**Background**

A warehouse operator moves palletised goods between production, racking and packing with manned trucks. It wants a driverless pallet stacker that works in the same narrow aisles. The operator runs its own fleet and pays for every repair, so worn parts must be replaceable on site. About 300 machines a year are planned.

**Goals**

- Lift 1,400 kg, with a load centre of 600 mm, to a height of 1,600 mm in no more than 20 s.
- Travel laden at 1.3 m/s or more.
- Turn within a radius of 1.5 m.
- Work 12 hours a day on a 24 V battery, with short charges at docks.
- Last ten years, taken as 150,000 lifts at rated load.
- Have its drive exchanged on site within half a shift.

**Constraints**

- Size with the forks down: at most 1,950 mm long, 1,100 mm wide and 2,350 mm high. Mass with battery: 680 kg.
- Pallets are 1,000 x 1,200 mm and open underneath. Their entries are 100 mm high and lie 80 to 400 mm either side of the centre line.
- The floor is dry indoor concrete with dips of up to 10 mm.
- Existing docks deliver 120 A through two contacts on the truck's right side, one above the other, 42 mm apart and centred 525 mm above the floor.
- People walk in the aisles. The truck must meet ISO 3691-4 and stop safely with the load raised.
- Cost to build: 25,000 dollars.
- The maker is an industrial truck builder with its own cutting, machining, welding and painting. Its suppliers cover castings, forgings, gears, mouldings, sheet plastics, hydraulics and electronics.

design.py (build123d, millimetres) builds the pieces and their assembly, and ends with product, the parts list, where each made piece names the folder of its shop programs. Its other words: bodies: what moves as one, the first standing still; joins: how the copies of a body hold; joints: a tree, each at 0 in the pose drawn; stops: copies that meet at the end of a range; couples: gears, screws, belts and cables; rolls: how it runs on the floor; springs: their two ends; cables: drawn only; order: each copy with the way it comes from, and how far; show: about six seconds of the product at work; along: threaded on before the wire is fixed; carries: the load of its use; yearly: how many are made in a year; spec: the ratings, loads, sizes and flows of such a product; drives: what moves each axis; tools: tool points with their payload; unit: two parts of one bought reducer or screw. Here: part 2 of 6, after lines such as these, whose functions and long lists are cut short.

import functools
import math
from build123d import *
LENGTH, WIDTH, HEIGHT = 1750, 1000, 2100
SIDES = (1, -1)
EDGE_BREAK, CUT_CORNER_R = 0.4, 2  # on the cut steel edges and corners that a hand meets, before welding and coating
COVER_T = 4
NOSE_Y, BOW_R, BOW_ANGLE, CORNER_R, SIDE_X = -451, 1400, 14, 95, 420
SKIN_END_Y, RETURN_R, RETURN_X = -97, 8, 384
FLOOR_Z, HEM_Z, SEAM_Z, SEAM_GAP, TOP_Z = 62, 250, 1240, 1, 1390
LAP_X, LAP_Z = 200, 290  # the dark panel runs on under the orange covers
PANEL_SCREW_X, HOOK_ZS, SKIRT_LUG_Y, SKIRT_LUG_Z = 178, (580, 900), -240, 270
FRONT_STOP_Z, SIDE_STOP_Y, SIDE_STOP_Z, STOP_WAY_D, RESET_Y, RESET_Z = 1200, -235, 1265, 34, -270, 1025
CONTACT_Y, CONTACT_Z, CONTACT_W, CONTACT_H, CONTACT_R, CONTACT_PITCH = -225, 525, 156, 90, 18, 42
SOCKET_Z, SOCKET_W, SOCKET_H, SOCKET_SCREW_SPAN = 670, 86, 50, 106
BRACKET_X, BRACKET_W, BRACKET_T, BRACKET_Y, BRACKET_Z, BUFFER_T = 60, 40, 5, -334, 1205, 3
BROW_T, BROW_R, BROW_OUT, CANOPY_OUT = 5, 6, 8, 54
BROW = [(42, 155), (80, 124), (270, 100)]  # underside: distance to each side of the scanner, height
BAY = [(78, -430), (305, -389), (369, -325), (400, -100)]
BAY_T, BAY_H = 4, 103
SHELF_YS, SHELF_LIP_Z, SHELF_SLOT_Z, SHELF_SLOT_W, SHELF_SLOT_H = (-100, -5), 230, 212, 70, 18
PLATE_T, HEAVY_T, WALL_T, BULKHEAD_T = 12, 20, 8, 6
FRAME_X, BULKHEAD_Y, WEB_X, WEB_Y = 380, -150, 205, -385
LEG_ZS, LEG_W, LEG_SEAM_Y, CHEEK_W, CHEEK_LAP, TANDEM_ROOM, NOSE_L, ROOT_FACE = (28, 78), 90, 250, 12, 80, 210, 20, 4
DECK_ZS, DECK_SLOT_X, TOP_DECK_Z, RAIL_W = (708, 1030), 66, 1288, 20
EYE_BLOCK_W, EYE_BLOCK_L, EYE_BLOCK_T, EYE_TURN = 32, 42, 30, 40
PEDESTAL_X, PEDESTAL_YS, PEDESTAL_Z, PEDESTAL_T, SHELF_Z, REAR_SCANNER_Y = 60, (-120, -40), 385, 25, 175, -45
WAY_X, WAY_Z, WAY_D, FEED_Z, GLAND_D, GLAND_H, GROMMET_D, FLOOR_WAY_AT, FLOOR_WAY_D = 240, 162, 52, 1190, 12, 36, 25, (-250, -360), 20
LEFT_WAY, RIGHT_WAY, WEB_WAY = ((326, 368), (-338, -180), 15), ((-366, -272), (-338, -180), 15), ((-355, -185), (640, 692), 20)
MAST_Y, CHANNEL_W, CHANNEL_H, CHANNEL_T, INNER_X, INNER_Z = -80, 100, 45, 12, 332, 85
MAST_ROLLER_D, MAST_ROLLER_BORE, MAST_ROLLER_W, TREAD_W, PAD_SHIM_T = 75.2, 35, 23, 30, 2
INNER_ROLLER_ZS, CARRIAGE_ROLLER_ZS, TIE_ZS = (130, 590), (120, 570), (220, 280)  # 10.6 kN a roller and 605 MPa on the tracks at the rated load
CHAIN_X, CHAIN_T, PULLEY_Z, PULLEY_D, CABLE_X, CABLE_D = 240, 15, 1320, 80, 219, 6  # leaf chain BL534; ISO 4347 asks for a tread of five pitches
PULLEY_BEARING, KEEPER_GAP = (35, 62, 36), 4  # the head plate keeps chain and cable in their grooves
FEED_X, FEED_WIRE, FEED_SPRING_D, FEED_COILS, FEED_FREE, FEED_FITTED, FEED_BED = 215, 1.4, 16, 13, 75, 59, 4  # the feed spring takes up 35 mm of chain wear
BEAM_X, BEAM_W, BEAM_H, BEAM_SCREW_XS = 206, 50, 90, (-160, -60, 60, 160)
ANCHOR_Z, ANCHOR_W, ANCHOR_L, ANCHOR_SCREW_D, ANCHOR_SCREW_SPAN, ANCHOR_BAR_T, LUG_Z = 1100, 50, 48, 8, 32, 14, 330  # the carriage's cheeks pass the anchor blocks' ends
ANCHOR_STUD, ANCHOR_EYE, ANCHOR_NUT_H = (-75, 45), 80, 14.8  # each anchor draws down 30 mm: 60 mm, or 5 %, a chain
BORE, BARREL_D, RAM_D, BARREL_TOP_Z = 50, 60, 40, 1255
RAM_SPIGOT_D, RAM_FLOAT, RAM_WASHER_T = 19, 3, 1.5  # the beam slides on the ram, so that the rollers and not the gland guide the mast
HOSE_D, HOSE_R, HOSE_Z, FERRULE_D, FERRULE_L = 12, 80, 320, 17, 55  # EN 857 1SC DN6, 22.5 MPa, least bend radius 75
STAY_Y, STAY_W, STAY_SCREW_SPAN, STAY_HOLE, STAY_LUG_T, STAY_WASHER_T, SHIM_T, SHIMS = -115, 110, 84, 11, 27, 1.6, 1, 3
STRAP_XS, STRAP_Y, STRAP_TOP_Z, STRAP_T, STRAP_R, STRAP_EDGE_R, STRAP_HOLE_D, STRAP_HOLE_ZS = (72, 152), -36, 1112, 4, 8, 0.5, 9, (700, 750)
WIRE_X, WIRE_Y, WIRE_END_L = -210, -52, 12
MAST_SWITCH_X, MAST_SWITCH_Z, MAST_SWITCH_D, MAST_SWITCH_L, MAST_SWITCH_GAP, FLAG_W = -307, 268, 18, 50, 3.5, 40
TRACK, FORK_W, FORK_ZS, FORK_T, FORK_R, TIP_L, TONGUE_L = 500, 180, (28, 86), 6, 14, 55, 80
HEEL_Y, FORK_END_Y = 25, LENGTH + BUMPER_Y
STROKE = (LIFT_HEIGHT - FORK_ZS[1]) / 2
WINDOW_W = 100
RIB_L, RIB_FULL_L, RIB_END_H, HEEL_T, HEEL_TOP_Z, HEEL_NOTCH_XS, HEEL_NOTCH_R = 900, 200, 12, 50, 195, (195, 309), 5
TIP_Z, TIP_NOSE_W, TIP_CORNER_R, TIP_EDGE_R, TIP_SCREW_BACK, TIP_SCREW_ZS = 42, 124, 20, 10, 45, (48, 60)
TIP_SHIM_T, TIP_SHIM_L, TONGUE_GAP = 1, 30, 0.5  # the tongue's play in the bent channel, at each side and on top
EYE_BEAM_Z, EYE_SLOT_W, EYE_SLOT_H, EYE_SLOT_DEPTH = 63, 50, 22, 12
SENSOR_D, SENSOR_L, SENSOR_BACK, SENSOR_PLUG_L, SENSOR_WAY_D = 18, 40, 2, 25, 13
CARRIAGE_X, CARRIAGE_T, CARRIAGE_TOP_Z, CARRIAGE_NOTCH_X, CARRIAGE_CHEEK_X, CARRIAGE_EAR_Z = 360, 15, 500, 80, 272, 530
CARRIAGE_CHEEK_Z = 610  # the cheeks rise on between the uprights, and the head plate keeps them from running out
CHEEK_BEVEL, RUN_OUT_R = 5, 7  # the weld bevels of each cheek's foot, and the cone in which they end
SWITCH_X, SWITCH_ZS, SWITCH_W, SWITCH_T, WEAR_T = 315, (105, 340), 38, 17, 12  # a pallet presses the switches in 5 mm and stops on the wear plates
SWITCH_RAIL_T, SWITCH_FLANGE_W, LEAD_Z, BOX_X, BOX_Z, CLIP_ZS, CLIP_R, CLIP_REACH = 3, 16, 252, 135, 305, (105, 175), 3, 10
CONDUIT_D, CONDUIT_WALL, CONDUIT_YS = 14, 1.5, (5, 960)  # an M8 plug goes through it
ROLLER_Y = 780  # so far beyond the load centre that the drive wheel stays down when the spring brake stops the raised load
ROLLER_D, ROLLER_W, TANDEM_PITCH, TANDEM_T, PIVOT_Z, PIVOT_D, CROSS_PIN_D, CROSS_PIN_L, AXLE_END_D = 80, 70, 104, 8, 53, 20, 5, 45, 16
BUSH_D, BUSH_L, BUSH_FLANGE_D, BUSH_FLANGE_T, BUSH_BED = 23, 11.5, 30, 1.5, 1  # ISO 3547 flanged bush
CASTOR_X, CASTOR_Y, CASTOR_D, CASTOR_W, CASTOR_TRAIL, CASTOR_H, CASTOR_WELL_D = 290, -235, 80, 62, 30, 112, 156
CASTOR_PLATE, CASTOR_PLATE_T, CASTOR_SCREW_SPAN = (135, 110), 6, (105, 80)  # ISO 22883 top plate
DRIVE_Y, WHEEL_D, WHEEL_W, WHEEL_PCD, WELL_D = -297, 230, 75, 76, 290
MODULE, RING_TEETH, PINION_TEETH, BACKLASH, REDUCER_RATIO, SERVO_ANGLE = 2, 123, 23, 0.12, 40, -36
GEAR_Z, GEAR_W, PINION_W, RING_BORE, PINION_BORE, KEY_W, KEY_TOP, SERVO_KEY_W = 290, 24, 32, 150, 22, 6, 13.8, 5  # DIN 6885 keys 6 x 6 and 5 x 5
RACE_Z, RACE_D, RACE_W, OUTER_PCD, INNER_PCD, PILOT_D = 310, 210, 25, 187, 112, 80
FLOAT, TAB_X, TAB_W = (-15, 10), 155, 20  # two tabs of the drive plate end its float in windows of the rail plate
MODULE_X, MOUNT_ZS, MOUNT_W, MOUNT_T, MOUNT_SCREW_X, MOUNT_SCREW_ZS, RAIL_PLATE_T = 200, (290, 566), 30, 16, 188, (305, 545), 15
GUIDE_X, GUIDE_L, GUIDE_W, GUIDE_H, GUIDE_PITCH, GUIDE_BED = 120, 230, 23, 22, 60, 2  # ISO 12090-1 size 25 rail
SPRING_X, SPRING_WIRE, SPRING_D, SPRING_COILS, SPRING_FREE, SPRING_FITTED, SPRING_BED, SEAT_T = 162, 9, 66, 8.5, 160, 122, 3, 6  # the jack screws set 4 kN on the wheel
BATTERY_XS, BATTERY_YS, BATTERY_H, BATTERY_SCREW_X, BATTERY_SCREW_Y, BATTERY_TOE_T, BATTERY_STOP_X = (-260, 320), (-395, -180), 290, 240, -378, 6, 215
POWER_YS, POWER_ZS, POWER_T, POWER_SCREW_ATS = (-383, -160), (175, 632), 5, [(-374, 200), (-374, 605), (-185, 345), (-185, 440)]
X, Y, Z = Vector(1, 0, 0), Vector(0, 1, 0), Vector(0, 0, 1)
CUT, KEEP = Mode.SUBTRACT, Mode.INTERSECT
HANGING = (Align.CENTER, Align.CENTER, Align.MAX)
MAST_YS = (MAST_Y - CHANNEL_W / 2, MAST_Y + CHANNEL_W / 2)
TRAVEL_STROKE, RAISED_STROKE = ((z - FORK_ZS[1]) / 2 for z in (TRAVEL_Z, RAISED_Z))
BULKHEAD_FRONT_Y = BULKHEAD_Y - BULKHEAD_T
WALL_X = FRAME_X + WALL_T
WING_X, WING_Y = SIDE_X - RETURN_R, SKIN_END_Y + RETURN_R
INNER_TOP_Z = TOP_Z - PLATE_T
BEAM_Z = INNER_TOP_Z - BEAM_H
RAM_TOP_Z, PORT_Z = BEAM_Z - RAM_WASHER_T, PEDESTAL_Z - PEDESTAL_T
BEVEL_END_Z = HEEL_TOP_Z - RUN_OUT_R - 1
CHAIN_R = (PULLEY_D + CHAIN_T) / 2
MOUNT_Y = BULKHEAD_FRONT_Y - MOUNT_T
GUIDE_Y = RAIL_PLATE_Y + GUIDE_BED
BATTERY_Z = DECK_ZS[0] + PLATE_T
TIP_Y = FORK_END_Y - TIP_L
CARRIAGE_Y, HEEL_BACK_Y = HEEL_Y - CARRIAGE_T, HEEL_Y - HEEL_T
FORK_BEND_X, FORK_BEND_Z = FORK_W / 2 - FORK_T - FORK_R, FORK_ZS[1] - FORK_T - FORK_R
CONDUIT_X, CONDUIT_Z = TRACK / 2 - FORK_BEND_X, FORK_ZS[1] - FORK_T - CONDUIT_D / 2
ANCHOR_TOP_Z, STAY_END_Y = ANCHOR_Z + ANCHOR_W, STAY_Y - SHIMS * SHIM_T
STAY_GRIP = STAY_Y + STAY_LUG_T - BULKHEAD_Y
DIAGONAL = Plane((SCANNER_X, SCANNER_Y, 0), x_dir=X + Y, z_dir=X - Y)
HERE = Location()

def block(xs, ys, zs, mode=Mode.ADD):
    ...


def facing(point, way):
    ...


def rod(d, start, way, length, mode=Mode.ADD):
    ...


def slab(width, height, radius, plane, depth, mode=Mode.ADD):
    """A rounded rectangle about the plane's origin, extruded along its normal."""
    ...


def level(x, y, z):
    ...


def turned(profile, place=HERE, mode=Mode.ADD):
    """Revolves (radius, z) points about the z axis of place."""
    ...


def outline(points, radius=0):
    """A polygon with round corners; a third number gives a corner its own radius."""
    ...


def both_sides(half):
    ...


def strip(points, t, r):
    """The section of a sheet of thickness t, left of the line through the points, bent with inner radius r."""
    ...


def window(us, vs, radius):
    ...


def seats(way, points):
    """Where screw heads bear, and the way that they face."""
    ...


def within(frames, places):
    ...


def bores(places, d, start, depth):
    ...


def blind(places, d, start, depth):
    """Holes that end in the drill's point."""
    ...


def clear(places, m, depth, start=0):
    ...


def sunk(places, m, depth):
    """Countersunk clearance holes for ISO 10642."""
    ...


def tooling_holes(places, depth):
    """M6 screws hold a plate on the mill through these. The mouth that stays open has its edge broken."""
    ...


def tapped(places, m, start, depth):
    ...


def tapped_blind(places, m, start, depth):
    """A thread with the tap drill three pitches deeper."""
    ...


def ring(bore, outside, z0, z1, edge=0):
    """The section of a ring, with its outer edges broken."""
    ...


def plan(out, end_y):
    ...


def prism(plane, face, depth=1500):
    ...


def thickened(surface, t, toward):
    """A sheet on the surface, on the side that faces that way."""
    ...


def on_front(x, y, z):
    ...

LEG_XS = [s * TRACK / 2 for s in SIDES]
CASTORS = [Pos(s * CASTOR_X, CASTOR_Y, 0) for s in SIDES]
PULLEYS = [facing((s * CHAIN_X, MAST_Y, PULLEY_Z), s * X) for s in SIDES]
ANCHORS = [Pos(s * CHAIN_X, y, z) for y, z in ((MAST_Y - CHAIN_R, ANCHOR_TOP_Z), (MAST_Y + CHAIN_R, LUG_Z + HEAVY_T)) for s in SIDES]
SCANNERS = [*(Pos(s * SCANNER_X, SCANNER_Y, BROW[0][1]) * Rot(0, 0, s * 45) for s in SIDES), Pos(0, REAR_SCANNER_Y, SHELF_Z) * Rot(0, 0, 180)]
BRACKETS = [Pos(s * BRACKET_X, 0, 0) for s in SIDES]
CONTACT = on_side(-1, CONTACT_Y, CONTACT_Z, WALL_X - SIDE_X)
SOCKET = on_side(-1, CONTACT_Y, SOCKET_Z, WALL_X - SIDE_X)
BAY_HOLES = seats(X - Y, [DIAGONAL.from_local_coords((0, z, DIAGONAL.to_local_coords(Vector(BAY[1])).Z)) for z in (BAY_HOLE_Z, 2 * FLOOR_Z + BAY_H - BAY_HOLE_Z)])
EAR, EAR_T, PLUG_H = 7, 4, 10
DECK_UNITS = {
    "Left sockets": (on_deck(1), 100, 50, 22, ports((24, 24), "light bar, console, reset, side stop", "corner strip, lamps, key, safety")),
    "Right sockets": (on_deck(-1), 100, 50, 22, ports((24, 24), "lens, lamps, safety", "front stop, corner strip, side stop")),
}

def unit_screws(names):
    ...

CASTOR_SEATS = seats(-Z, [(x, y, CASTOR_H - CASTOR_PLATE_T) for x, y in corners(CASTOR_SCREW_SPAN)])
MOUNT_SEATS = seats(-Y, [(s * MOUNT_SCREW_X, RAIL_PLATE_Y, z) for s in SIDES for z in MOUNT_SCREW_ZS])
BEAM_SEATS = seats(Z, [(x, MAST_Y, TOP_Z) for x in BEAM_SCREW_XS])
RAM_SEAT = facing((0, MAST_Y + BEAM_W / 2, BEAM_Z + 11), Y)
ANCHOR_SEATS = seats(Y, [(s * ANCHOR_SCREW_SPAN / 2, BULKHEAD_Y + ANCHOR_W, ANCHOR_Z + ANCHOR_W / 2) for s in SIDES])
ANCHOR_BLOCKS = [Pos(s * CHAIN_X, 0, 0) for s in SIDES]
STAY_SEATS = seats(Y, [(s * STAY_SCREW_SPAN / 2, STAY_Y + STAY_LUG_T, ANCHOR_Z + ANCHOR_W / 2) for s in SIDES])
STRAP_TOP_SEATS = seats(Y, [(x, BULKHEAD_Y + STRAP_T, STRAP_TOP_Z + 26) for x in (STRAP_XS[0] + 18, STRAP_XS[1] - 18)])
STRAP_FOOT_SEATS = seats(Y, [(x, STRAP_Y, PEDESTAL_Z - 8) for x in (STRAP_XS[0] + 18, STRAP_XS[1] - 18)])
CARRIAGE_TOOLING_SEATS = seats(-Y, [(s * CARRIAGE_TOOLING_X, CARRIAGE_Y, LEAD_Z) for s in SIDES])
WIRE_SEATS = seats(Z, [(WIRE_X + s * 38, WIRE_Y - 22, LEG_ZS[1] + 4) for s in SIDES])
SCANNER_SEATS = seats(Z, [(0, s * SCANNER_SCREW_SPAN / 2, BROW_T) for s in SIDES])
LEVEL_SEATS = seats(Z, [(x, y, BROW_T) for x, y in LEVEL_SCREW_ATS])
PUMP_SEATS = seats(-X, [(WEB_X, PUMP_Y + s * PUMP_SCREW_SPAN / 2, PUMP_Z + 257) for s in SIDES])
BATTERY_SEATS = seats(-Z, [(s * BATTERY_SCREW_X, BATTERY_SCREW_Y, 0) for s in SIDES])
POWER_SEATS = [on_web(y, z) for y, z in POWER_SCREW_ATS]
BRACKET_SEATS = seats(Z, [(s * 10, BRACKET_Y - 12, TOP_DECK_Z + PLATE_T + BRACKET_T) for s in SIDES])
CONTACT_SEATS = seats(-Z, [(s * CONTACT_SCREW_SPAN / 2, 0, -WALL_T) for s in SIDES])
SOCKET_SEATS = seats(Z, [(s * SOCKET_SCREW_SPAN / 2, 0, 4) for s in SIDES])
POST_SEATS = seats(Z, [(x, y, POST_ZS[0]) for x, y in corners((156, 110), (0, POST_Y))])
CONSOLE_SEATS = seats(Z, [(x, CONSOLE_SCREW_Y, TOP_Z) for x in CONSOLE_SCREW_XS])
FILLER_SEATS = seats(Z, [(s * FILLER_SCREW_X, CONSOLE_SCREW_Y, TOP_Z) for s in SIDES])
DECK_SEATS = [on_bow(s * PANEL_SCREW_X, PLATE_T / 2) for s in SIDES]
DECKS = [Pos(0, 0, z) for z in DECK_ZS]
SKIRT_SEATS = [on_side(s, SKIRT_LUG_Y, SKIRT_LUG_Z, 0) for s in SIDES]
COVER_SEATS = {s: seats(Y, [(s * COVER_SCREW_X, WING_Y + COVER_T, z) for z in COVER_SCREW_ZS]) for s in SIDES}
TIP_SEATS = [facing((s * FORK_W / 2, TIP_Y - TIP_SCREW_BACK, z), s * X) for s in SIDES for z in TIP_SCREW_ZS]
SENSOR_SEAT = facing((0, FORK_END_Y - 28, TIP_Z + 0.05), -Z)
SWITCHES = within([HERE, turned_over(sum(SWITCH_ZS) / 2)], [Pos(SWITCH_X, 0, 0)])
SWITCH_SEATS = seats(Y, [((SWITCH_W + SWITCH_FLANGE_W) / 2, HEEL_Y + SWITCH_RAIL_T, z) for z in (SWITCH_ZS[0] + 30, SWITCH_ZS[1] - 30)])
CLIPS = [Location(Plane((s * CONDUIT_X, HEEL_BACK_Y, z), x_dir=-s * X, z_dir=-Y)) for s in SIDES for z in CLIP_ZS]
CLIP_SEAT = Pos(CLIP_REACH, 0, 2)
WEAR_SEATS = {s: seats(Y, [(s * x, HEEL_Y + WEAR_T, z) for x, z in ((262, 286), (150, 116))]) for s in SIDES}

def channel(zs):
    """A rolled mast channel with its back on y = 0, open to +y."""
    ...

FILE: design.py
def make_anchor_bar():
    """It holds the threads of all that is screwed on from the mast's side."""
    with BuildPart() as part:
        block((-FRAME_X, FRAME_X), (BULKHEAD_FRONT_Y - ANCHOR_BAR_T, BULKHEAD_FRONT_Y), (ANCHOR_Z, ANCHOR_TOP_Z))
        for places, m, grip in ((within(ANCHOR_BLOCKS, ANCHOR_SEATS), ANCHOR_SCREW_D, ANCHOR_W), (STAY_SEATS, 8, STAY_GRIP), (STRAP_TOP_SEATS, 5, STRAP_T)):
            tapped(places, m, grip + BULKHEAD_T, ANCHOR_BAR_T)
    return part.part


def make_anchor_stop():
    """It takes the chain's pull, so that the anchor block's screws see no shear."""
    with BuildPart() as part:
        block((-ANCHOR_L / 2, ANCHOR_L / 2), (BULKHEAD_Y, BULKHEAD_Y + WALL_T), (ANCHOR_TOP_Z, ANCHOR_TOP_Z + 20))
    return part.part


def make_side_wall():
    top = TOP_Z - EYE_BLOCK_T
    with BuildPart() as part:
        with BuildSketch(Plane.YZ):
            add(outline([(SKIN_END_Y, 170), (SKIN_END_Y, top), (-262, top, 10), (-360, TOP_DECK_Z + PLATE_T, 10), (-360, 170, 10)]))
            window((-330, -170), (200, 472), 25)  # a driver reaches the power panel's screws through it
            for zs in ((750, 990), (1070, 1235)):
                window((-330, -185), zs, 25)
            window((CONTACT_Y - 22, CONTACT_Y + 22), (CONTACT_Z - 38, CONTACT_Z + 38), 15)
            window((CONTACT_Y - 34, CONTACT_Y + 34), (SOCKET_Z - 16, SOCKET_Z + 16), 10)
            with Locations((SIDE_STOP_Y, SIDE_STOP_Z), (RESET_Y, RESET_Z)):
                Circle(STOP_WAY_D / 2, mode=CUT)
        extrude(amount=WALL_T)
        clear(within([Pos(WALL_X, 0, 0) * CONTACT], CONTACT_SEATS), 6, WALL_T)
        tapped(within([Pos(WALL_X, 0, 0) * SOCKET], SOCKET_SEATS), 5, 4, WALL_T)
    return part.part


def make_rear_wing():
    with BuildPart() as part:
        block((FRAME_X, WING_X), (SKIN_END_Y, WING_Y), (FLOOR_Z, TOP_Z - EYE_BLOCK_T))
        tapped(COVER_SEATS[1], 5, COVER_T, WALL_T)
    return part.part


def make_eye_block():
    with BuildPart() as part:
        Box(EYE_BLOCK_W, EYE_BLOCK_L, EYE_BLOCK_T, align=HANGING)
        tapped([HERE], 16, 0, EYE_BLOCK_T)
    return part.part


def web_sketch(open_zs):
    add(outline([(BULKHEAD_FRONT_Y, FLOOR_Z), (BULKHEAD_FRONT_Y, DECK_ZS[0]), (WEB_Y, DECK_ZS[0]), (WEB_Y, FLOOR_Z)]))
    window(*WEB_WAY)
    window((-350, -205), open_zs, 25)


def make_pump_web():
    with BuildPart() as part:
        with BuildSketch(Plane.YZ.offset(WEB_X)):
            web_sketch((180, 460))
        extrude(amount=WALL_T)
        sunk(PUMP_SEATS, 10, WALL_T)
    return part.part


def make_controller_web():
    with BuildPart() as part:
        with BuildSketch(Plane.YZ.offset(-WEB_X)):
            web_sketch((425, 605))
        extrude(amount=-WALL_T)
        tapped(POWER_SEATS, 6, POWER_T, WALL_T)
    return part.part


def make_mount_bar():
    """It holds the threads of the drive module, in the corner of web and bulkhead."""
    with BuildPart() as part:
        block((WEB_X - MOUNT_W, WEB_X), (MOUNT_Y, BULKHEAD_FRONT_Y), MOUNT_ZS)
        tapped(MOUNT_SEATS[:2], 10, RAIL_PLATE_T, MOUNT_T)
    return part.part


def make_battery_stop():
    """The battery's toe slides under it."""
    z = BATTERY_Z + BATTERY_TOE_T + 1
    with BuildPart() as part:
        block((-30, 30), (BULKHEAD_FRONT_Y - 20, BULKHEAD_FRONT_Y), (z, z + PLATE_T))
    return part.part


def make_castor_deck():
    with BuildPart() as part:
        with BuildSketch(Plane.XY.offset(CASTOR_H)):
            rear = BULKHEAD_FRONT_Y
            add(outline([(WEB_X + WALL_T, rear), (WEB_X + WALL_T, -310), (362, -296, 15), (366, rear)]))
        extrude(amount=PLATE_T)
        tapped(within(CASTORS[:1], CASTOR_SEATS), 10, CASTOR_PLATE_T, PLATE_T)
    return part.part


def make_deck():
    with BuildPart() as part:
        with BuildSketch():
            add(plan(-COVER_T, BULKHEAD_FRONT_Y))
            add(outline(both_sides([(FRAME_X, 0), (FRAME_X, -360), (300, -402, 10), (LAP_X - 8, -402, 10), (LAP_X - 8, -500)])), mode=KEEP)
            window((-DECK_SLOT_X, DECK_SLOT_X), (-500, -300), 10)  # the brake passes here when the drive module goes in
            window((-185, 185), (-375, -190), 30)
            window(*LEFT_WAY)
            window(*RIGHT_WAY)
        extrude(amount=PLATE_T)
        clear(BATTERY_SEATS, 8, PLATE_T)
        tapped(within([DECKS[1].inverse()], unit_screws(DECK_UNITS)), 5, EAR_T, PLATE_T)
        tapped_blind(DECK_SEATS, 5, COVER_T, 14)
    return part.part


def make_top_deck():
    with BuildPart() as part:
        with BuildSketch(Plane.XY.offset(TOP_DECK_Z)):
            add(outline(both_sides([(FRAME_X, BULKHEAD_FRONT_Y), (FRAME_X, -200), (110, -215, 15), (100, BRACKET_Y - 24, 12)])))
            window((-42, 42), (-305, -215), 20)
        extrude(amount=PLATE_T)
        tapped(POST_SEATS, 8, PLATE_T, PLATE_T)
        tapped(within(BRACKETS, BRACKET_SEATS), 6, BRACKET_T, PLATE_T)
    return part.part


def make_console_rail():
    with BuildPart() as part:
        block((-FRAME_X, FRAME_X), (BULKHEAD_FRONT_Y - RAIL_W, BULKHEAD_FRONT_Y), (TOP_Z - COVER_T - RAIL_W, TOP_Z - COVER_T))
        tapped_blind([*CONSOLE_SEATS, *FILLER_SEATS], 5, COVER_T, 10)
    return part.part


def make_pedestal_cheek():
    with BuildPart() as part:
        block((0, PLATE_T), PEDESTAL_YS, (LEG_ZS[1], PORT_Z))
        rod(32, (0, MAST_Y, HOSE_Z), X, PLATE_T, CUT)
    return part.part


def make_pedestal_deck():
    with BuildPart() as part:
        block((-PEDESTAL_X - 25, STRAP_XS[1] + 3), PEDESTAL_YS, (PORT_Z, PEDESTAL_Z))
        rod(25, (0, MAST_Y, PEDESTAL_Z), -Z, PEDESTAL_T, CUT)
        tapped_blind(STRAP_FOOT_SEATS, 5, STRAP_T, 9)
    return part.part


def scanner_holes(place):
    clear(within([place], SCANNER_SEATS), 5, BROW_T)
    tapped(within([place], LEVEL_SEATS), 5, 0, BROW_T)


def make_scanner_shelf():
    """Its slotted lip fills the carriage's notch above the scanner."""
    front, rear = SHELF_YS
    with BuildPart() as part:
        with BuildSketch(Plane.YZ):
            add(strip([(front, SHELF_Z), (rear, SHELF_Z), (rear, SHELF_LIP_Z)], BROW_T, BROW_T))
        extrude(amount=PEDESTAL_X, both=True)
        with BuildSketch(Plane(on_front(0, rear, SHELF_SLOT_Z))):
            SlotOverall(SHELF_SLOT_W, SHELF_SLOT_H)
        extrude(amount=BROW_T, mode=CUT)
        scanner_holes(SCANNERS[2])
    return part.part


def make_skirt_lug():
    with BuildPart() as part:
        block((WALL_X, SIDE_X - COVER_T), (SKIRT_LUG_Y - 110, SKIRT_LUG_Y + 110), (SKIRT_LUG_Z - PLATE_T / 2, SKIRT_LUG_Z + PLATE_T / 2))
        add(prism(Plane.XY, plan(-COVER_T, 0)), mode=KEEP)
        tapped_blind(SKIRT_SEATS[:1], 5, COVER_T, 14)
    return part.part


def make_bay_wall():
    with BuildPart() as part:
        with BuildSketch(Plane.XY.offset(FLOOR_Z)):
            add(strip(BAY, BAY_T, BROW_R))
        extrude(amount=BAY_H)
        bores(BAY_HOLES, GROMMET_D, -1, BAY_T + 2)
    return part.part


def brow_section(grow=0):
    return strip([(-u, z) for u, z in reversed(BROW)] + BROW, BROW_T + grow, BROW_R)


@functools.cache
def make_left_brow():
    """The lip over the scanner's slot, which rises to a canopy at the corner."""
    spot = lambda u, v: tuple(DIAGONAL.from_local_coords((u, 0, v)))[:2]
    with BuildSketch() as shape:
        add(plan(BROW_OUT, BAY[-1][1]))
        add(outline([spot(-160, -111), (*spot(-BROW[0][0] + 4, CANOPY_OUT), 14), (*spot(BROW[0][0] - 4, CANOPY_OUT), 14), spot(160, -111)]))
        add(outline([(*BAY[0], 0), *((*p, BROW_R + BAY_T) for p in BAY[1:-1]), (*BAY[-1], 0), (WIDTH, BAY[-1][1]), (WIDTH, -WIDTH), (BAY[0][0], -WIDTH)]), mode=KEEP)
    sheet = prism(DIAGONAL, brow_section(), 300)
    underside = Shell([f for f in sheet.faces() if f.normal_at().Z < -0.5])
    with BuildPart() as part:
        add(thickened(underside & prism(Plane.XY, shape.face()), BROW_T, Z))
        scanner_holes(SCANNERS[0])
    return part.part


def make_right_brow():
    return mirrored(make_left_brow())


def mirrored(piece):
    with BuildPart() as part:
        add(piece)
        mirror(about=Plane.YZ, mode=Mode.REPLACE)
    return part.part


# ---------------------------------------------------------------- load rollers and castors

TANDEM_X = ROLLER_W / 2 + 1
TANDEM_PLATES = [Pos(x, ROLLER_Y, 0) * Rot(0, 0, turn) * Pos(TANDEM_X + TANDEM_T / 2, 0, 0) for x in LEG_XS for turn in (0, 180)]
BUSH_SEAT = facing((TANDEM_T / 2 - BUSH_BED, 0, PIVOT_Z), X)
AXLE_SHOULDER = ROLLER_W / 2 - 14
AXLE_END = TANDEM_X + TANDEM_T - 0.3
AXLE_HALF = [(12.5, AXLE_SHOULDER), (10.005, AXLE_SHOULDER), (10.005, TANDEM_X - 0.5), (9.5, TANDEM_X), (AXLE_END_D / 2 + 0.02, TANDEM_X), (AXLE_END_D / 2 + 0.02, AXLE_END - 0.8), (AXLE_END_D / 2 - 0.4, AXLE_END), (0, AXLE_END)]
AXLE = [(r, -z) for r, z in reversed(AXLE_HALF)] + AXLE_HALF  # seats for 6204, k6
PIVOT_L = LEG_W + 2 * CHEEK_W
PIVOT_R = PIVOT_D / 2 - 0.015  # f7
CROSS_PIN_X = (PIVOT_L - CHEEK_W) / 2


def revolved(profile):
    with BuildPart() as part:
        turned(profile)
    return part.part


def make_roller_axle():
    return revolved(AXLE)


def make_tandem_pin():
    """It bears on the full width of both cheeks. A spring pin in the outer one keeps it from turning; it goes in either way round."""
    with BuildPart() as part:
        turned(ring(0, 2 * PIVOT_R, -PIVOT_L / 2, PIVOT_L / 2, 1))
        bores(seats(X, [(PIVOT_D, 0, s * CROSS_PIN_X) for s in SIDES]), CROSS_PIN_D, 0, 2 * PIVOT_D)
    return part.part


def make_tandem_bush():
    """Its flange takes the side thrust, with 0.5 of play to the leg's cheek."""
    bore, seat, end = PIVOT_D / 2 + 0.01, BUSH_D / 2 + 0.02, BUSH_FLANGE_T - BUSH_L
    return revolved([(bore, end), (seat - 0.4, end), (seat, end + 0.8), (seat, 0), (BUSH_FLANGE_D / 2, 0), (BUSH_FLANGE_D / 2, BUSH_FLANGE_T), (bore + 1, BUSH_FLANGE_T), (bore, BUSH_FLANGE_T - 1)])


def make_tandem_plate():
    with BuildPart() as part:
        with BuildSketch(Plane.YZ.offset(-TANDEM_T / 2)):
            half = [(TANDEM_PITCH / 2 + 20, ROLLER_D / 2 - 19, 14), (TANDEM_PITCH / 2 + 20, ROLLER_D / 2 + 18, 14), (20, PIVOT_Z + 22, 20)]
            add(outline(both_sides(half)))
        extrude(amount=TANDEM_T)
        bores(seats(X, [(TANDEM_T, s * TANDEM_PITCH / 2, ROLLER_D / 2) for s in SIDES]), AXLE_END_D, 0, 2 * TANDEM_T)
        bores([BUSH_SEAT], BUSH_FLANGE_D + 1, -BUSH_BED, BUSH_BED)
        bores([BUSH_SEAT], BUSH_D, 0, TANDEM_T)
    return part.part


def make_load_roller():
    half = [(20.5, AXLE_SHOULDER), (23.49, AXLE_SHOULDER), (23.49, ROLLER_W / 2 - 0.5), (24, ROLLER_W / 2), (ROLLER_D / 2 - 3, ROLLER_W / 2), (ROLLER_D / 2, ROLLER_W / 2 - 3)]
    return revolved(half + [(r, -z) for r, z in reversed(half)])


def bearing_rings(bore, outside, width):
    split = bore + 0.32 * (outside - bore)
    return revolved(ring(bore, split, 0, width)), revolved(ring(split + 0.1, outside, 0, width, 0.3))


def make_castor_plate():
    with BuildPart() as part:
        slab(*CASTOR_PLATE, 12, level(0, 0, CASTOR_H), -CASTOR_PLATE_T)
        turned([(0, CASTOR_H), (28, CASTOR_H), (28, CASTOR_H - 13), (10, CASTOR_H - 13), (10, CASTOR_H - 19.1), (16, CASTOR_H - 19.1), (16, CASTOR_H - 23), (0, CASTOR_H - 23)])
        clear(CASTOR_SEATS, 10, CASTOR_PLATE_T)
    return part.part


def make_castor_fork():
    top = CASTOR_H - 13.05
    with BuildPart() as part:
        with BuildSketch(Plane.YZ):
            add(outline([(-28, top), (-22, 75), (CASTOR_TRAIL - 8, 26, 10), (CASTOR_TRAIL + 15, 26, 10), (CASTOR_TRAIL + 10, top)]))
        extrude(amount=CASTOR_W / 2 + 6, both=True)
        block((-CASTOR_W / 2 - 1, CASTOR_W / 2 + 1), (-60, 60), (0, top - 6), CUT)
        rod(20.1, (0, 0, top), -Z, 6, CUT)
        rod(12, (-CASTOR_W / 2 - 9, CASTOR_TRAIL, CASTOR_D / 2), X, CASTOR_W + 18)
    return part.part


def make_castor_wheel():  # the twin wheels are drawn as one piece
    with BuildPart() as part:
        turned(ring(12.1, CASTOR_D, -CASTOR_W / 2, CASTOR_W / 2, 4))
        turned(ring(30, CASTOR_D, -1, 1), mode=CUT)
    return part.part


# ---------------------------------------------------------------- mast

STUB_SPIGOT_D, STUB_COLLAR, PAD_STEM_D = 25, 6, 20
STUB_L = STUB_COLLAR + MAST_ROLLER_W
STUB = [(0, 1 - PLATE_T), (11.9, 1 - PLATE_T), (12.4, 1.5 - PLATE_T), (12.4, 0), (22, 0), (22, STUB_COLLAR), (17.505, STUB_COLLAR), (17.505, STUB_L - 1), (17, STUB_L), (PAD_STEM_D / 2 + 0.5, STUB_L), (PAD_STEM_D / 2, STUB_L - 0.5), (PAD_STEM_D / 2, STUB_L - 10), (0, STUB_L - 10)]
PAD_Z = STUB_L + PAD_SHIM_T  # the shim leaves 0.6 of play a side; the channel's web shuts the pad in
PAD = [(0, STUB_L - 7), (9.5, STUB_L - 7), (10.05, STUB_L - 6), (10.05, PAD_Z), (20, PAD_Z), (20, PAD_Z + 2.9), (18.5, PAD_Z + 4.4), (0, PAD_Z + 4.4)]
BEAM_END = BEAM_X - CHAIN_X
JOURNAL_R, PULLEY_SEAT_R, JOURNAL_Z = PULLEY_BEARING[0] / 2 + 0.005, PULLEY_BEARING[1] / 2 - 0.01, PULLEY_BEARING[2] / 2  # seats for SL04 5007, k6 and N7
PULLEY_STUB = [(0, BEAM_END - 20), (11.9, BEAM_END - 20), (12.4, BEAM_END - 19.5), (12.4, BEAM_END), (15, BEAM_END), (24, BEAM_END + 9), (24, -JOURNAL_Z - 3),  # the weld fills the collar's bevel
               (21, -JOURNAL_Z - 3), (21, -JOURNAL_Z), (JOURNAL_R, -JOURNAL_Z), (JOURNAL_R, JOURNAL_Z),
               (16.5, JOURNAL_Z), (16.5, JOURNAL_Z + 1.6), (JOURNAL_R, JOURNAL_Z + 1.6), (JOURNAL_R, JOURNAL_Z + 4.2), (17, JOURNAL_Z + 5), (0, JOURNAL_Z + 5)]  # groove for DIN 471
CABLE_GROOVE = [CABLE_X - CHAIN_X - s * (CABLE_D / 2 + 1) for s in SIDES]
PULLEY_RIM = INNER_TOP_Z - KEEPER_GAP - PULLEY_Z

PULLEY = [(28, -29), (PULLEY_RIM - 1, -29), (PULLEY_RIM, -28), (PULLEY_RIM, CABLE_GROOVE[0]), *((CHAIN_R - CABLE_D / 2, z) for z in CABLE_GROOVE), (PULLEY_RIM, CABLE_GROOVE[1]),
          (PULLEY_RIM, -12), (PULLEY_D / 2, -12), (PULLEY_D / 2, 12), (PULLEY_RIM, 12), (PULLEY_RIM, JOURNAL_Z), (PULLEY_RIM - 1, JOURNAL_Z + 1),
          (31.5, JOURNAL_Z + 1), (PULLEY_SEAT_R, JOURNAL_Z + 0.5), (PULLEY_SEAT_R, -JOURNAL_Z), (28, -JOURNAL_Z)]


def make_inner_upright():
    with BuildPart() as part:
        channel((INNER_Z, INNER_TOP_Z))
        bores(seats(-Y, [(0, 0, z) for z in INNER_ROLLER_ZS]), STUB_SPIGOT_D, 0, CHANNEL_T)
    return part.part


def make_head_plate():
    with BuildPart() as part:
        slab(2 * INNER_X, CHANNEL_W, 3, level(0, MAST_Y, INNER_TOP_Z), PLATE_T)
        sunk(BEAM_SEATS, 10, PLATE_T)
    return part.part


def make_mast_tie():
    """Its flag stays before the mast switch until the forks rise above travelling height."""
    (low, top), foot = TIE_ZS, MAST_SWITCH_Z - RAISED_STROKE
    end, edge = MAST_SWITCH_X - FLAG_W / 2, MAST_SWITCH_X + FLAG_W / 2
    with BuildPart() as part:
        with BuildSketch(Plane.XZ.offset(-MAST_YS[0])):
            add(outline([(end, foot), (edge, foot), (edge, low, 12), (-end, low), (-end, top), (end, top)]))
        extrude(amount=PLATE_T)
    return part.part


def make_roller_stub():
    return revolved(STUB)


def make_thrust_pad():
    return revolved(PAD)


def make_pad_shim():
    """It also keeps the roller's inner ring against the stub's collar."""
    with BuildPart() as part:
        with BuildSketch(Plane.XY.offset(STUB_L)):
            Circle(21)
            Circle(PAD_STEM_D / 2 + 0.25, mode=CUT)
        extrude(amount=PAD_SHIM_T)
    return part.part


def make_mast_roller_rings():
    """The tread is wider than the inner ring, and reaches to the edge of the channel's flange."""
    near = FRAME_X - CHANNEL_H - INNER_X
    outer = [(25.05, STUB_L), (25.05, STUB_COLLAR), (28, STUB_COLLAR), *ring(58, MAST_ROLLER_D, near, near + TREAD_W, 1), (28, STUB_L)]
    return revolved(ring(MAST_ROLLER_BORE, 50, STUB_COLLAR, STUB_L)), revolved(outer)


def make_ram_beam():
    with BuildPart() as part:
        block((-BEAM_X, BEAM_X), (MAST_Y - BEAM_W / 2, MAST_Y + BEAM_W / 2), (BEAM_Z, INNER_TOP_Z))
        blind(PULLEYS, STUB_SPIGOT_D, -BEAM_END, 22)
        blind(seats(-Z, [(0, MAST_Y, BEAM_Z)]), RAM_SPIGOT_D + 2 * RAM_FLOAT, 0, 26)
        clear([RAM_SEAT], 6, BEAM_W / 2)
        tapped([RAM_SEAT], 6, BEAM_W / 2, BEAM_W / 2)
        tapped_blind(BEAM_SEATS, 10, PLATE_T, 21)
    return part.part


def make_pulley_stub():
    return revolved(PULLEY_STUB)


def make_chain_pulley():
    return revolved(PULLEY)


def make_circlip():
    with BuildPart() as part:
        turned(ring(33, 41, JOURNAL_Z, JOURNAL_Z + 1.5))
        block((0, 25), (-1.5, 1.5), (JOURNAL_Z - 1, JOURNAL_Z + 2), CUT)
    return part.part


def make_anchor_block():
    with BuildPart() as part:
        block((-ANCHOR_L / 2, ANCHOR_L / 2), (BULKHEAD_Y, BULKHEAD_Y + ANCHOR_W), (ANCHOR_Z, ANCHOR_TOP_Z))
        clear([Pos(0, MAST_Y - CHAIN_R, ANCHOR_TOP_Z)], 16, ANCHOR_W)
        clear(ANCHOR_SEATS, ANCHOR_SCREW_D, ANCHOR_W)
    return part.part


def make_chain_anchor():  # BL534: two pairs of 2.4 mm plates on a 5.94 mm pin
    with BuildPart() as part:
        rod(16, (0, 0, ANCHOR_STUD[0]), Z, ANCHOR_STUD[1] - ANCHOR_STUD[0])
        block((-11, 11), (-8, 8), (ANCHOR_STUD[1], ANCHOR_EYE))
        for s in SIDES:
            block((s * 1.2, s * 6.4), (-8, 8), (ANCHOR_EYE - 18, ANCHOR_EYE), CUT)
        rod(5.94, (-12, 0, ANCHOR_EYE - 8), X, 24)
    return part.part


PISTON_Z, PISTON_H = PEDESTAL_Z + 25, 40


def make_cylinder_barrel():
    gland = PISTON_Z + PISTON_H + STROKE
    with BuildPart() as part:
        turned([(8.33, PORT_Z), (11.9, PORT_Z), (12.4, PORT_Z + 1), (12.4, PEDESTAL_Z), (BARREL_D / 2, PEDESTAL_Z), (BARREL_D / 2, gland), (33, gland), (33, BARREL_TOP_Z - 3), (30, BARREL_TOP_Z),
                (RAM_D / 2 + 0.05, BARREL_TOP_Z), (RAM_D / 2 + 0.05, gland), (BORE / 2, gland), (BORE / 2, PISTON_Z), (4, PISTON_Z), (4, PORT_Z + 14), (8.33, PORT_Z + 14)], Pos(0, MAST_Y, 0))
        block((-STAY_W / 2, STAY_W / 2), (STAY_Y, STAY_Y + STAY_LUG_T), (ANCHOR_Z, ANCHOR_TOP_Z))
        rod(BORE, (0, MAST_Y, PISTON_Z), Z, gland - PISTON_Z, CUT)
        bores(STAY_SEATS, STAY_HOLE, 0, STAY_LUG_T)
    return part.part


def make_cylinder_ram():
    """A screw through the wide eye of its spigot only keeps the beam from lifting off."""
    with BuildPart() as part:
        turned([(0, PISTON_Z), (BORE / 2 - 0.05, PISTON_Z), (BORE / 2 - 0.05, PISTON_Z + PISTON_H), (RAM_D / 2, PISTON_Z + PISTON_H), (RAM_D / 2, RAM_TOP_Z),
                (RAM_SPIGOT_D / 2, RAM_TOP_Z), (RAM_SPIGOT_D / 2, BEAM_Z + 22), (RAM_SPIGOT_D / 2 - 1, BEAM_Z + 23), (0, BEAM_Z + 23)])
        rod(6 + 2 * RAM_FLOAT, (0, -RAM_D / 2, RAM_SEAT.position.Z), Y, RAM_D, CUT)
    return part.part


def make_burst_valve():  # G3/8, with the swivel elbow and the ferrule of the hose
    z = HOSE_Z - PORT_Z
    with BuildPart() as part:
        hexagon(22, -28)
        rod(16.66, (0, 0, 0), Z, 12)
        rod(20, (0, 0, 0), -Z, 10 - z)
        rod(FERRULE_D, (0, 0, z), X, FERRULE_L)
    return part.part


def make_cylinder_stay():
    with BuildPart() as part:
        block((-STAY_W / 2, STAY_W / 2), (BULKHEAD_Y, STAY_END_Y), (ANCHOR_Z, ANCHOR_TOP_Z))
        clear(STAY_SEATS, 8, STAY_GRIP)
    return part.part


def make_stay_shim():
    """Shims, and the wide holes of the cylinder's lug, set the cylinder parallel to the mast."""
    with BuildPart() as part:
        block((-STAY_W / 2, STAY_W / 2), (STAY_END_Y, STAY_END_Y + SHIM_T), (ANCHOR_Z, ANCHOR_TOP_Z))
        clear(STAY_SEATS, 8, STAY_GRIP)
    return part.part


def make_stay_washer():
    """ISO 7089, 300 HV. It carries the screw's head across the wide hole of the cylinder's lug."""
    return revolved(ring(8.4, 16, 0, STAY_WASHER_T))


STRAP = [(STRAP_Y, PEDESTAL_Z - 17), (STRAP_Y, STRAP_TOP_Z - 22), (STRAP_Y - 35, STRAP_TOP_Z), *((BULKHEAD_Y + STRAP_T, z) for z in (STRAP_TOP_Z, ANCHOR_TOP_Z))]


def make_guard_strap():
    """Flat bar, whose edges are round as rolled."""
    with BuildPart() as part:
        with BuildSketch(Plane.YZ.offset(STRAP_XS[0])):
            add(strip(STRAP, STRAP_T, STRAP_R))
        extrude(amount=STRAP_XS[1] - STRAP_XS[0])
        fillet([e for face in part.faces().filter_by(Axis.X) for e in face.edges() if not math.isclose(e.length, STRAP_T)], STRAP_EDGE_R)
        clear(STRAP_FOOT_SEATS, 5, STRAP_T)
        clear(STRAP_TOP_SEATS, 5, STRAP_T)
        bores(seats(Y, [(sum(STRAP_XS) / 2, STRAP_Y, z) for z in STRAP_HOLE_ZS]), STRAP_HOLE_D, 0, STRAP_T)
    return part.part


HEIGHT_PLUGS = [Vector(WIRE_X - x, WIRE_Y - 57, LEG_ZS[1] + 52) for x in (18, 2)]


def make_height_encoder():
    with BuildPart() as part:
        slab(92, 50, 5, level(WIRE_X, WIRE_Y - 22, LEG_ZS[1]), 4)
        slab(58, 62, 8, level(WIRE_X, WIRE_Y - 18, LEG_ZS[1]), 62)
        rod(10, (WIRE_X, WIRE_Y, LEG_ZS[1]), Z, 74)
        for tip in HEIGHT_PLUGS:
            rod(12, tip, Y, 17)
        clear(WIRE_SEATS, 5, 2)
        clear(WIRE_SEATS, 5, 2, 2)
    return part.part


def make_wire_end():
    with BuildPart() as part:
        hexagon(8, WIRE_END_L)
        rod(5, (0, 0, 0), -Z, 7)
    return part.part


MAST_SWITCH_FACE = BULKHEAD_FRONT_Y - (MAST_YS[0] - PLATE_T) + MAST_SWITCH_GAP
MAST_SWITCH_END = MAST_SWITCH_FACE + MAST_SWITCH_L


def make_mast_switch():
    """It sees the mast tie while the forks are no higher than travelling height."""
    r = MAST_SWITCH_D / 2
    return revolved([(0, MAST_SWITCH_FACE), (r, MAST_SWITCH_FACE), (r, MAST_SWITCH_END), (6, MAST_SWITCH_END + 2), (6, MAST_SWITCH_END + PLUG_H), (0, MAST_SWITCH_END + PLUG_H)])


def make_feed_clamp():
    """It squeezes the carriage feed, and its neck centres the spring."""
    grip, neck_r = CABLE_D / 2 - 0.3, FEED_SPRING_D / 2 - FEED_WIRE - 0.1
    return revolved([(grip, -10), (9, -10), (9, 0), (neck_r, 0), (neck_r, 5), (grip, 5)])


def make_feed_spring():
    return revolved(ring(FEED_SPRING_D - 2 * FEED_WIRE, FEED_SPRING_D, 0, FEED_FITTED))


# ---------------------------------------------------------------- carriage and forks

def make_carriage_plate():
    half = [(CARRIAGE_NOTCH_X, 235, 20), (CARRIAGE_NOTCH_X, HEEL_TOP_Z), (CARRIAGE_X, HEEL_TOP_Z),
            (CARRIAGE_X, 395, 40), (CARRIAGE_X - 35, CARRIAGE_TOP_Z, 20), (90, CARRIAGE_TOP_Z, 30), (50, CARRIAGE_TOP_Z + 52, 30)]
    with BuildPart() as part:
        with BuildSketch(Plane.XZ.offset(-HEEL_Y)):
            add(outline(both_sides(half)))
            with Locations((0, CARRIAGE_TOP_Z - 14)):
                SlotOverall(88, 52, rotation=90, mode=CUT)
        extrude(amount=CARRIAGE_T)
        tapped_blind([seat for seat in within(SWITCHES, SWITCH_SEATS) if seat.position.Z > HEEL_TOP_Z], 5, SWITCH_RAIL_T, 9)
        bores(seats(Y, [(s * SWITCH_X, HEEL_Y, LEAD_Z) for s in SIDES]), 14, 0, CARRIAGE_T)
        tooling_holes(CARRIAGE_TOOLING_SEATS, CARRIAGE_T)
        tapped_blind([WEAR_SEATS[s][0] for s in SIDES], 5, WEAR_T, 10)
        tapped_blind(unit_screws(["Junction box"]), 5, EAR_T, 9)
    return part.part


@functools.cache
def make_left_heel():
    """The thick foot of the carriage plate: it straddles the leg and leads the fork's moment to the cheek."""
    low, (near, far), r = FORK_ZS[0], HEEL_NOTCH_XS, CONDUIT_D / 2 + 0.25
    with BuildPart() as part:
        with BuildSketch(Plane.XZ.offset(-HEEL_Y)):
            add(outline([(CARRIAGE_NOTCH_X, HEEL_TOP_Z), (CARRIAGE_NOTCH_X, low, CUT_CORNER_R), (near, low, CUT_CORNER_R), (near, LEG_ZS[1], HEEL_NOTCH_R),
                         (far, LEG_ZS[1], HEEL_NOTCH_R), (far, low, CUT_CORNER_R), (CARRIAGE_X, low, 10), (CARRIAGE_X, HEEL_TOP_Z)]))
        extrude(amount=HEEL_T)
        turned([(0, 0), (r + 2.5, 0), (r, -2.5), (r, -HEEL_T), (0, -HEEL_T)], facing((CONDUIT_X, HEEL_BACK_Y, CONDUIT_Z), -Y), CUT)
        tapped_blind(within(SWITCHES[:1], SWITCH_SEATS[:1]), 5, SWITCH_RAIL_T, 9)
        tapped_blind(WEAR_SEATS[1][1:], 5, WEAR_T, 10)
        tapped_blind(within(CLIPS[:2], [CLIP_SEAT]), 4, 2, 8)
    return part.part


def make_right_heel():
    return mirrored(make_left_heel())


def carriage_cheek_blank():
    with BuildPart() as part:
        with BuildSketch(Plane.YZ):
            add(outline([(HEEL_BACK_Y, INNER_Z), (HEEL_BACK_Y, HEEL_TOP_Z), (CARRIAGE_Y, HEEL_TOP_Z), (CARRIAGE_Y, CARRIAGE_TOP_Z),
                         (MAST_Y + 42, CARRIAGE_EAR_Z, 20), (MAST_Y + 30, CARRIAGE_CHEEK_Z, 15), (MAST_Y - 36, CARRIAGE_CHEEK_Z, 15), (MAST_Y - 36, INNER_Z, 15)]))
            with Locations((CARRIAGE_Y, LEAD_Z)):
                Circle(12, mode=CUT)
            with Locations(*((MAST_Y, z) for z in CARRIAGE_ROLLER_ZS)):
                Circle(STUB_SPIGOT_D / 2, mode=CUT)
        extrude(amount=PLATE_T)
    return part.part


def make_carriage_cheek():
    """Its edge on the heel is bevelled from both faces and welded through, as the inner upright leaves no room for a full fillet."""
    y = HEEL_BACK_Y + RUN_OUT_R - CHEEK_BEVEL
    with BuildPart() as part:
        add(carriage_cheek_blank())
        for x, inward in zip((0, PLATE_T), SIDES):
            with BuildSketch(Plane.XY.offset(INNER_Z)):
                add(outline([(x, y), (x, y - RUN_OUT_R), (x + inward * RUN_OUT_R, y)]))
            extrude(amount=BEVEL_END_Z - INNER_Z, mode=CUT)
            turned([(0, 0), (RUN_OUT_R, 0), (0, RUN_OUT_R)], facing((x, y, BEVEL_END_Z), inward * X), CUT)
    return part.part


CHAIN_LUG_L, CHAIN_LUG_W = 2 * (CARRIAGE_CHEEK_X - CHAIN_X) + 16, 70


def make_chain_lug():
    with BuildPart() as part:
        block((CARRIAGE_CHEEK_X - CHAIN_LUG_L, CARRIAGE_CHEEK_X), (CARRIAGE_Y - CHAIN_LUG_W, CARRIAGE_Y), (LUG_Z, LUG_Z + HEAVY_T))
        clear(ANCHORS[2:3], 16, HEAVY_T)
        feed = seats(-Z, [(FEED_X, MAST_Y + CHAIN_R, LUG_Z)])
        blind(feed, FEED_SPRING_D + 0.5, 0, FEED_BED - 0.15)
        bores(feed, 9, 0, HEAVY_T)
        tapped([Pos(-WIRE_X, WIRE_Y, LUG_Z + HEAVY_T)], 5, 0, HEAVY_T)
    return part.part


def make_fork():
    low, top = FORK_ZS
    with BuildPart() as part:
        with BuildSketch(Plane.XZ.offset(-HEEL_Y)):
            add(strip([(FORK_W / 2, low), (FORK_W / 2, top), (-FORK_W / 2, top), (-FORK_W / 2, low)], FORK_T, FORK_R))
        extrude(amount=HEEL_Y - TIP_Y)
        with BuildSketch(Plane.YZ):
            add(outline([(TIP_Y - 140, low), (TIP_Y, low), (TIP_Y, TIP_Z - 3)]))
        extrude(amount=FORK_W, both=True, mode=CUT)
        slab(WINDOW_W, TANDEM_ROOM, 25, level(0, ROLLER_Y, top), -FORK_T, CUT)
        sunk(TIP_SEATS, 5, FORK_T)
    return part.part


def make_fork_rib():
    """It thickens the fork's flange, and tapers out past the roller window."""
    low, end = FORK_ZS[0], HEEL_Y + RIB_L
    with BuildPart() as part:
        with BuildSketch(Plane.YZ):
            add(outline([(HEEL_Y, low), (end, low), (end, low + RIB_END_H), (HEEL_Y + RIB_FULL_L, FORK_BEND_Z), (HEEL_Y, FORK_BEND_Z)]))
        extrude(amount=HEAVY_T / 2, both=True)
    return part.part


def make_fork_conduit():
    """It keeps the tip sensor's lead off the leg and the floor."""
    with BuildPart() as part:
        with BuildSketch(Plane.XZ.offset(-CONDUIT_YS[0])):
            Circle(CONDUIT_D / 2)
            Circle(CONDUIT_D / 2 - CONDUIT_WALL, mode=CUT)
        extrude(amount=CONDUIT_YS[0] - CONDUIT_YS[1])
    return part.part


def tip_nose():
    return outline(both_sides([(FORK_W / 2, TIP_Y), (FORK_W / 2, TIP_Y + 14, TIP_CORNER_R), (TIP_NOSE_W / 2, FORK_END_Y, TIP_CORNER_R)]))


TONGUE_X, TONGUE_Z = FORK_W / 2 - FORK_T - TIP_SHIM_T, FORK_ZS[1] - FORK_T - TONGUE_GAP


def tip_tongue():
    """The tongue goes loosely into the fork, and is relieved at the nose for the cutter's radius."""
    return outline(both_sides([(TONGUE_X, TIP_Y - TONGUE_L, 8), (TONGUE_X, TIP_Y - 16), (FORK_BEND_X - 8, TIP_Y - 16, 7), (FORK_BEND_X - 8, TIP_Y, 7), (TONGUE_X, TIP_Y), (TONGUE_X, TIP_Y + 5)]))


def make_fork_tip():
    nose = seats(Y, [(0, FORK_END_Y, EYE_BEAM_Z)])
    with BuildPart() as part:
        extrude(Pos(0, 0, TIP_Z) * tip_nose(), amount=FORK_ZS[1] - TIP_Z)
        fillet([e for e in part.edges().group_by(Axis.Z)[-1] if e.center().Y > TIP_Y + 1], TIP_EDGE_R)
        extrude(Pos(0, 0, TIP_Z) * tip_tongue(), amount=TONGUE_Z - TIP_Z)
        for s in SIDES:
            block((s * FORK_BEND_X, s * FORK_W), (TIP_Y - TONGUE_L, TIP_Y), (FORK_BEND_Z, FORK_ZS[1]), CUT)
        with BuildSketch(Plane(on_front(0, FORK_END_Y, EYE_BEAM_Z))):
            SlotOverall(EYE_SLOT_W, EYE_SLOT_H)
        extrude(amount=EYE_SLOT_DEPTH, mode=CUT)
        blind(nose, SENSOR_D, 0, SENSOR_BACK + SENSOR_L)
        bores(nose, SENSOR_WAY_D, 0, TIP_L + TONGUE_L)
        tapped([SENSOR_SEAT], 5, 0, EYE_BEAM_Z - TIP_Z - 5)
        tapped_blind(TIP_SEATS, 5, FORK_T, 16)
    return part.part


def make_tip_shim():
    """It is pushed up beside the tongue; shims of 0.5 and 1.5 mm suit a channel that is bent narrow or wide."""
    y = TIP_Y - TIP_SCREW_BACK
    with BuildPart() as part:
        block((0, TIP_SHIM_T), (y - TIP_SHIM_L / 2, y + TIP_SHIM_L / 2), (TIP_Z - 3, FORK_BEND_Z))
        clear(seats(X, [(TIP_SHIM_T, y, z) for z in TIP_SCREW_ZS]), 5, TIP_SHIM_T)
    return part.part


def make_tip_sensor():
    """It is pushed in from the nose against the bore's shoulder, and a set screw holds it."""
    r, end = SENSOR_D / 2 - 0.05, -SENSOR_L - SENSOR_PLUG_L
    return revolved([(0, -0.8), (7, -0.8), (7, 0), (r, 0), (r, -SENSOR_L), (5, -SENSOR_L), (5, end), (0, end)])


def make_pallet_switch():
    """Its rail is screwed on by a flange beside the rubber."""
    x = SWITCH_W / 2
    with BuildPart() as part:
        with BuildSketch(Plane.XY.offset(SWITCH_ZS[0])):
            add(outline(both_sides([(x, HEEL_Y), (x, HEEL_Y + SWITCH_T / 2, 5), (x - 5, HEEL_Y + SWITCH_T, 6)])))
        extrude(amount=SWITCH_ZS[1] - SWITCH_ZS[0])
        block((0, x + SWITCH_FLANGE_W), (HEEL_Y, HEEL_Y + SWITCH_RAIL_T), SWITCH_ZS)
        clear(SWITCH_SEATS, 5, SWITCH_RAIL_T)
    return part.part


def make_wear_plate():
    """The pallet's end stop. It is countersunk on both faces, and serves on either side."""
    with BuildPart() as part:
        with BuildSketch(Plane.XZ.offset(-HEEL_Y)):
            add(outline([(135, 100), (285, 100), (285, 300), (235, 300), (235, 165), (135, 165)], 8))
        extrude(amount=-WEAR_T)
        sunk(within(WEAR_SEATS[1], [HERE, Pos(0, 0, -WEAR_T) * Rot(180, 0, 0)]), 5, WEAR_T)
    return part.part


# ---------------------------------------------------------------- drive unit

DRIVE_EDGE_Y, TAB_END_Y = GUIDE_Y - GUIDE_H - 3 - DRIVE_Y, MOUNT_Y - DRIVE_Y
DRIVE_PLATE = [(-MODULE_X, -40), (-110, -134), (165, -134), (MODULE_X, -70),
               *both_sides([(MODULE_X, 40), (TAB_X + TAB_W / 2, DRIVE_EDGE_Y), (TAB_X + TAB_W / 2, TAB_END_Y, 3), (TAB_X - TAB_W / 2, TAB_END_Y, 3), (TAB_X - TAB_W / 2, DRIVE_EDGE_Y, 8)])]
SEAT_SPIGOT_R = SPRING_D / 2 - SPRING_WIRE - 1
SEAT = [(0, -10), (SEAT_SPIGOT_R - 1, -10), (SEAT_SPIGOT_R, -9), (SEAT_SPIGOT_R, 0), (SPRING_D / 2 + 1, 0), (SPRING_D / 2 + 1, SEAT_T - 1), (SPRING_D / 2, SEAT_T), (6.2, SEAT_T), (6.2, SEAT_T / 2), (0, SEAT_T / 2)]
RING_TIP, PINION_TIP = (MODULE * (count / 2 + 1) for count in (RING_TEETH, PINION_TEETH))
RING_BLANK = [(RING_BORE / 2, GEAR_Z), (RING_TIP, GEAR_Z), (RING_TIP, GEAR_Z + GEAR_W), (RACE_D / 2 + 0.55, GEAR_Z + GEAR_W), (RACE_D / 2 + 0.05, GEAR_Z + GEAR_W - 0.5), (RACE_D / 2 + 0.05, RACE_Z), (RING_BORE / 2, RACE_Z)]
PINION_BLANK = [(PINION_BORE / 2, GEAR_Z), (PINION_TIP, GEAR_Z), (PINION_TIP, GEAR_Z + PINION_W), (PINION_BORE / 2 + 0.5, GEAR_Z + PINION_W), (PINION_BORE / 2, GEAR_Z + PINION_W - 0.5)]
PINION_TURN = SERVO_ANGLE + 180 + (SERVO_ANGLE * RING_TEETH / 360 % 1 - 0.5) * 360 / PINION_TEETH
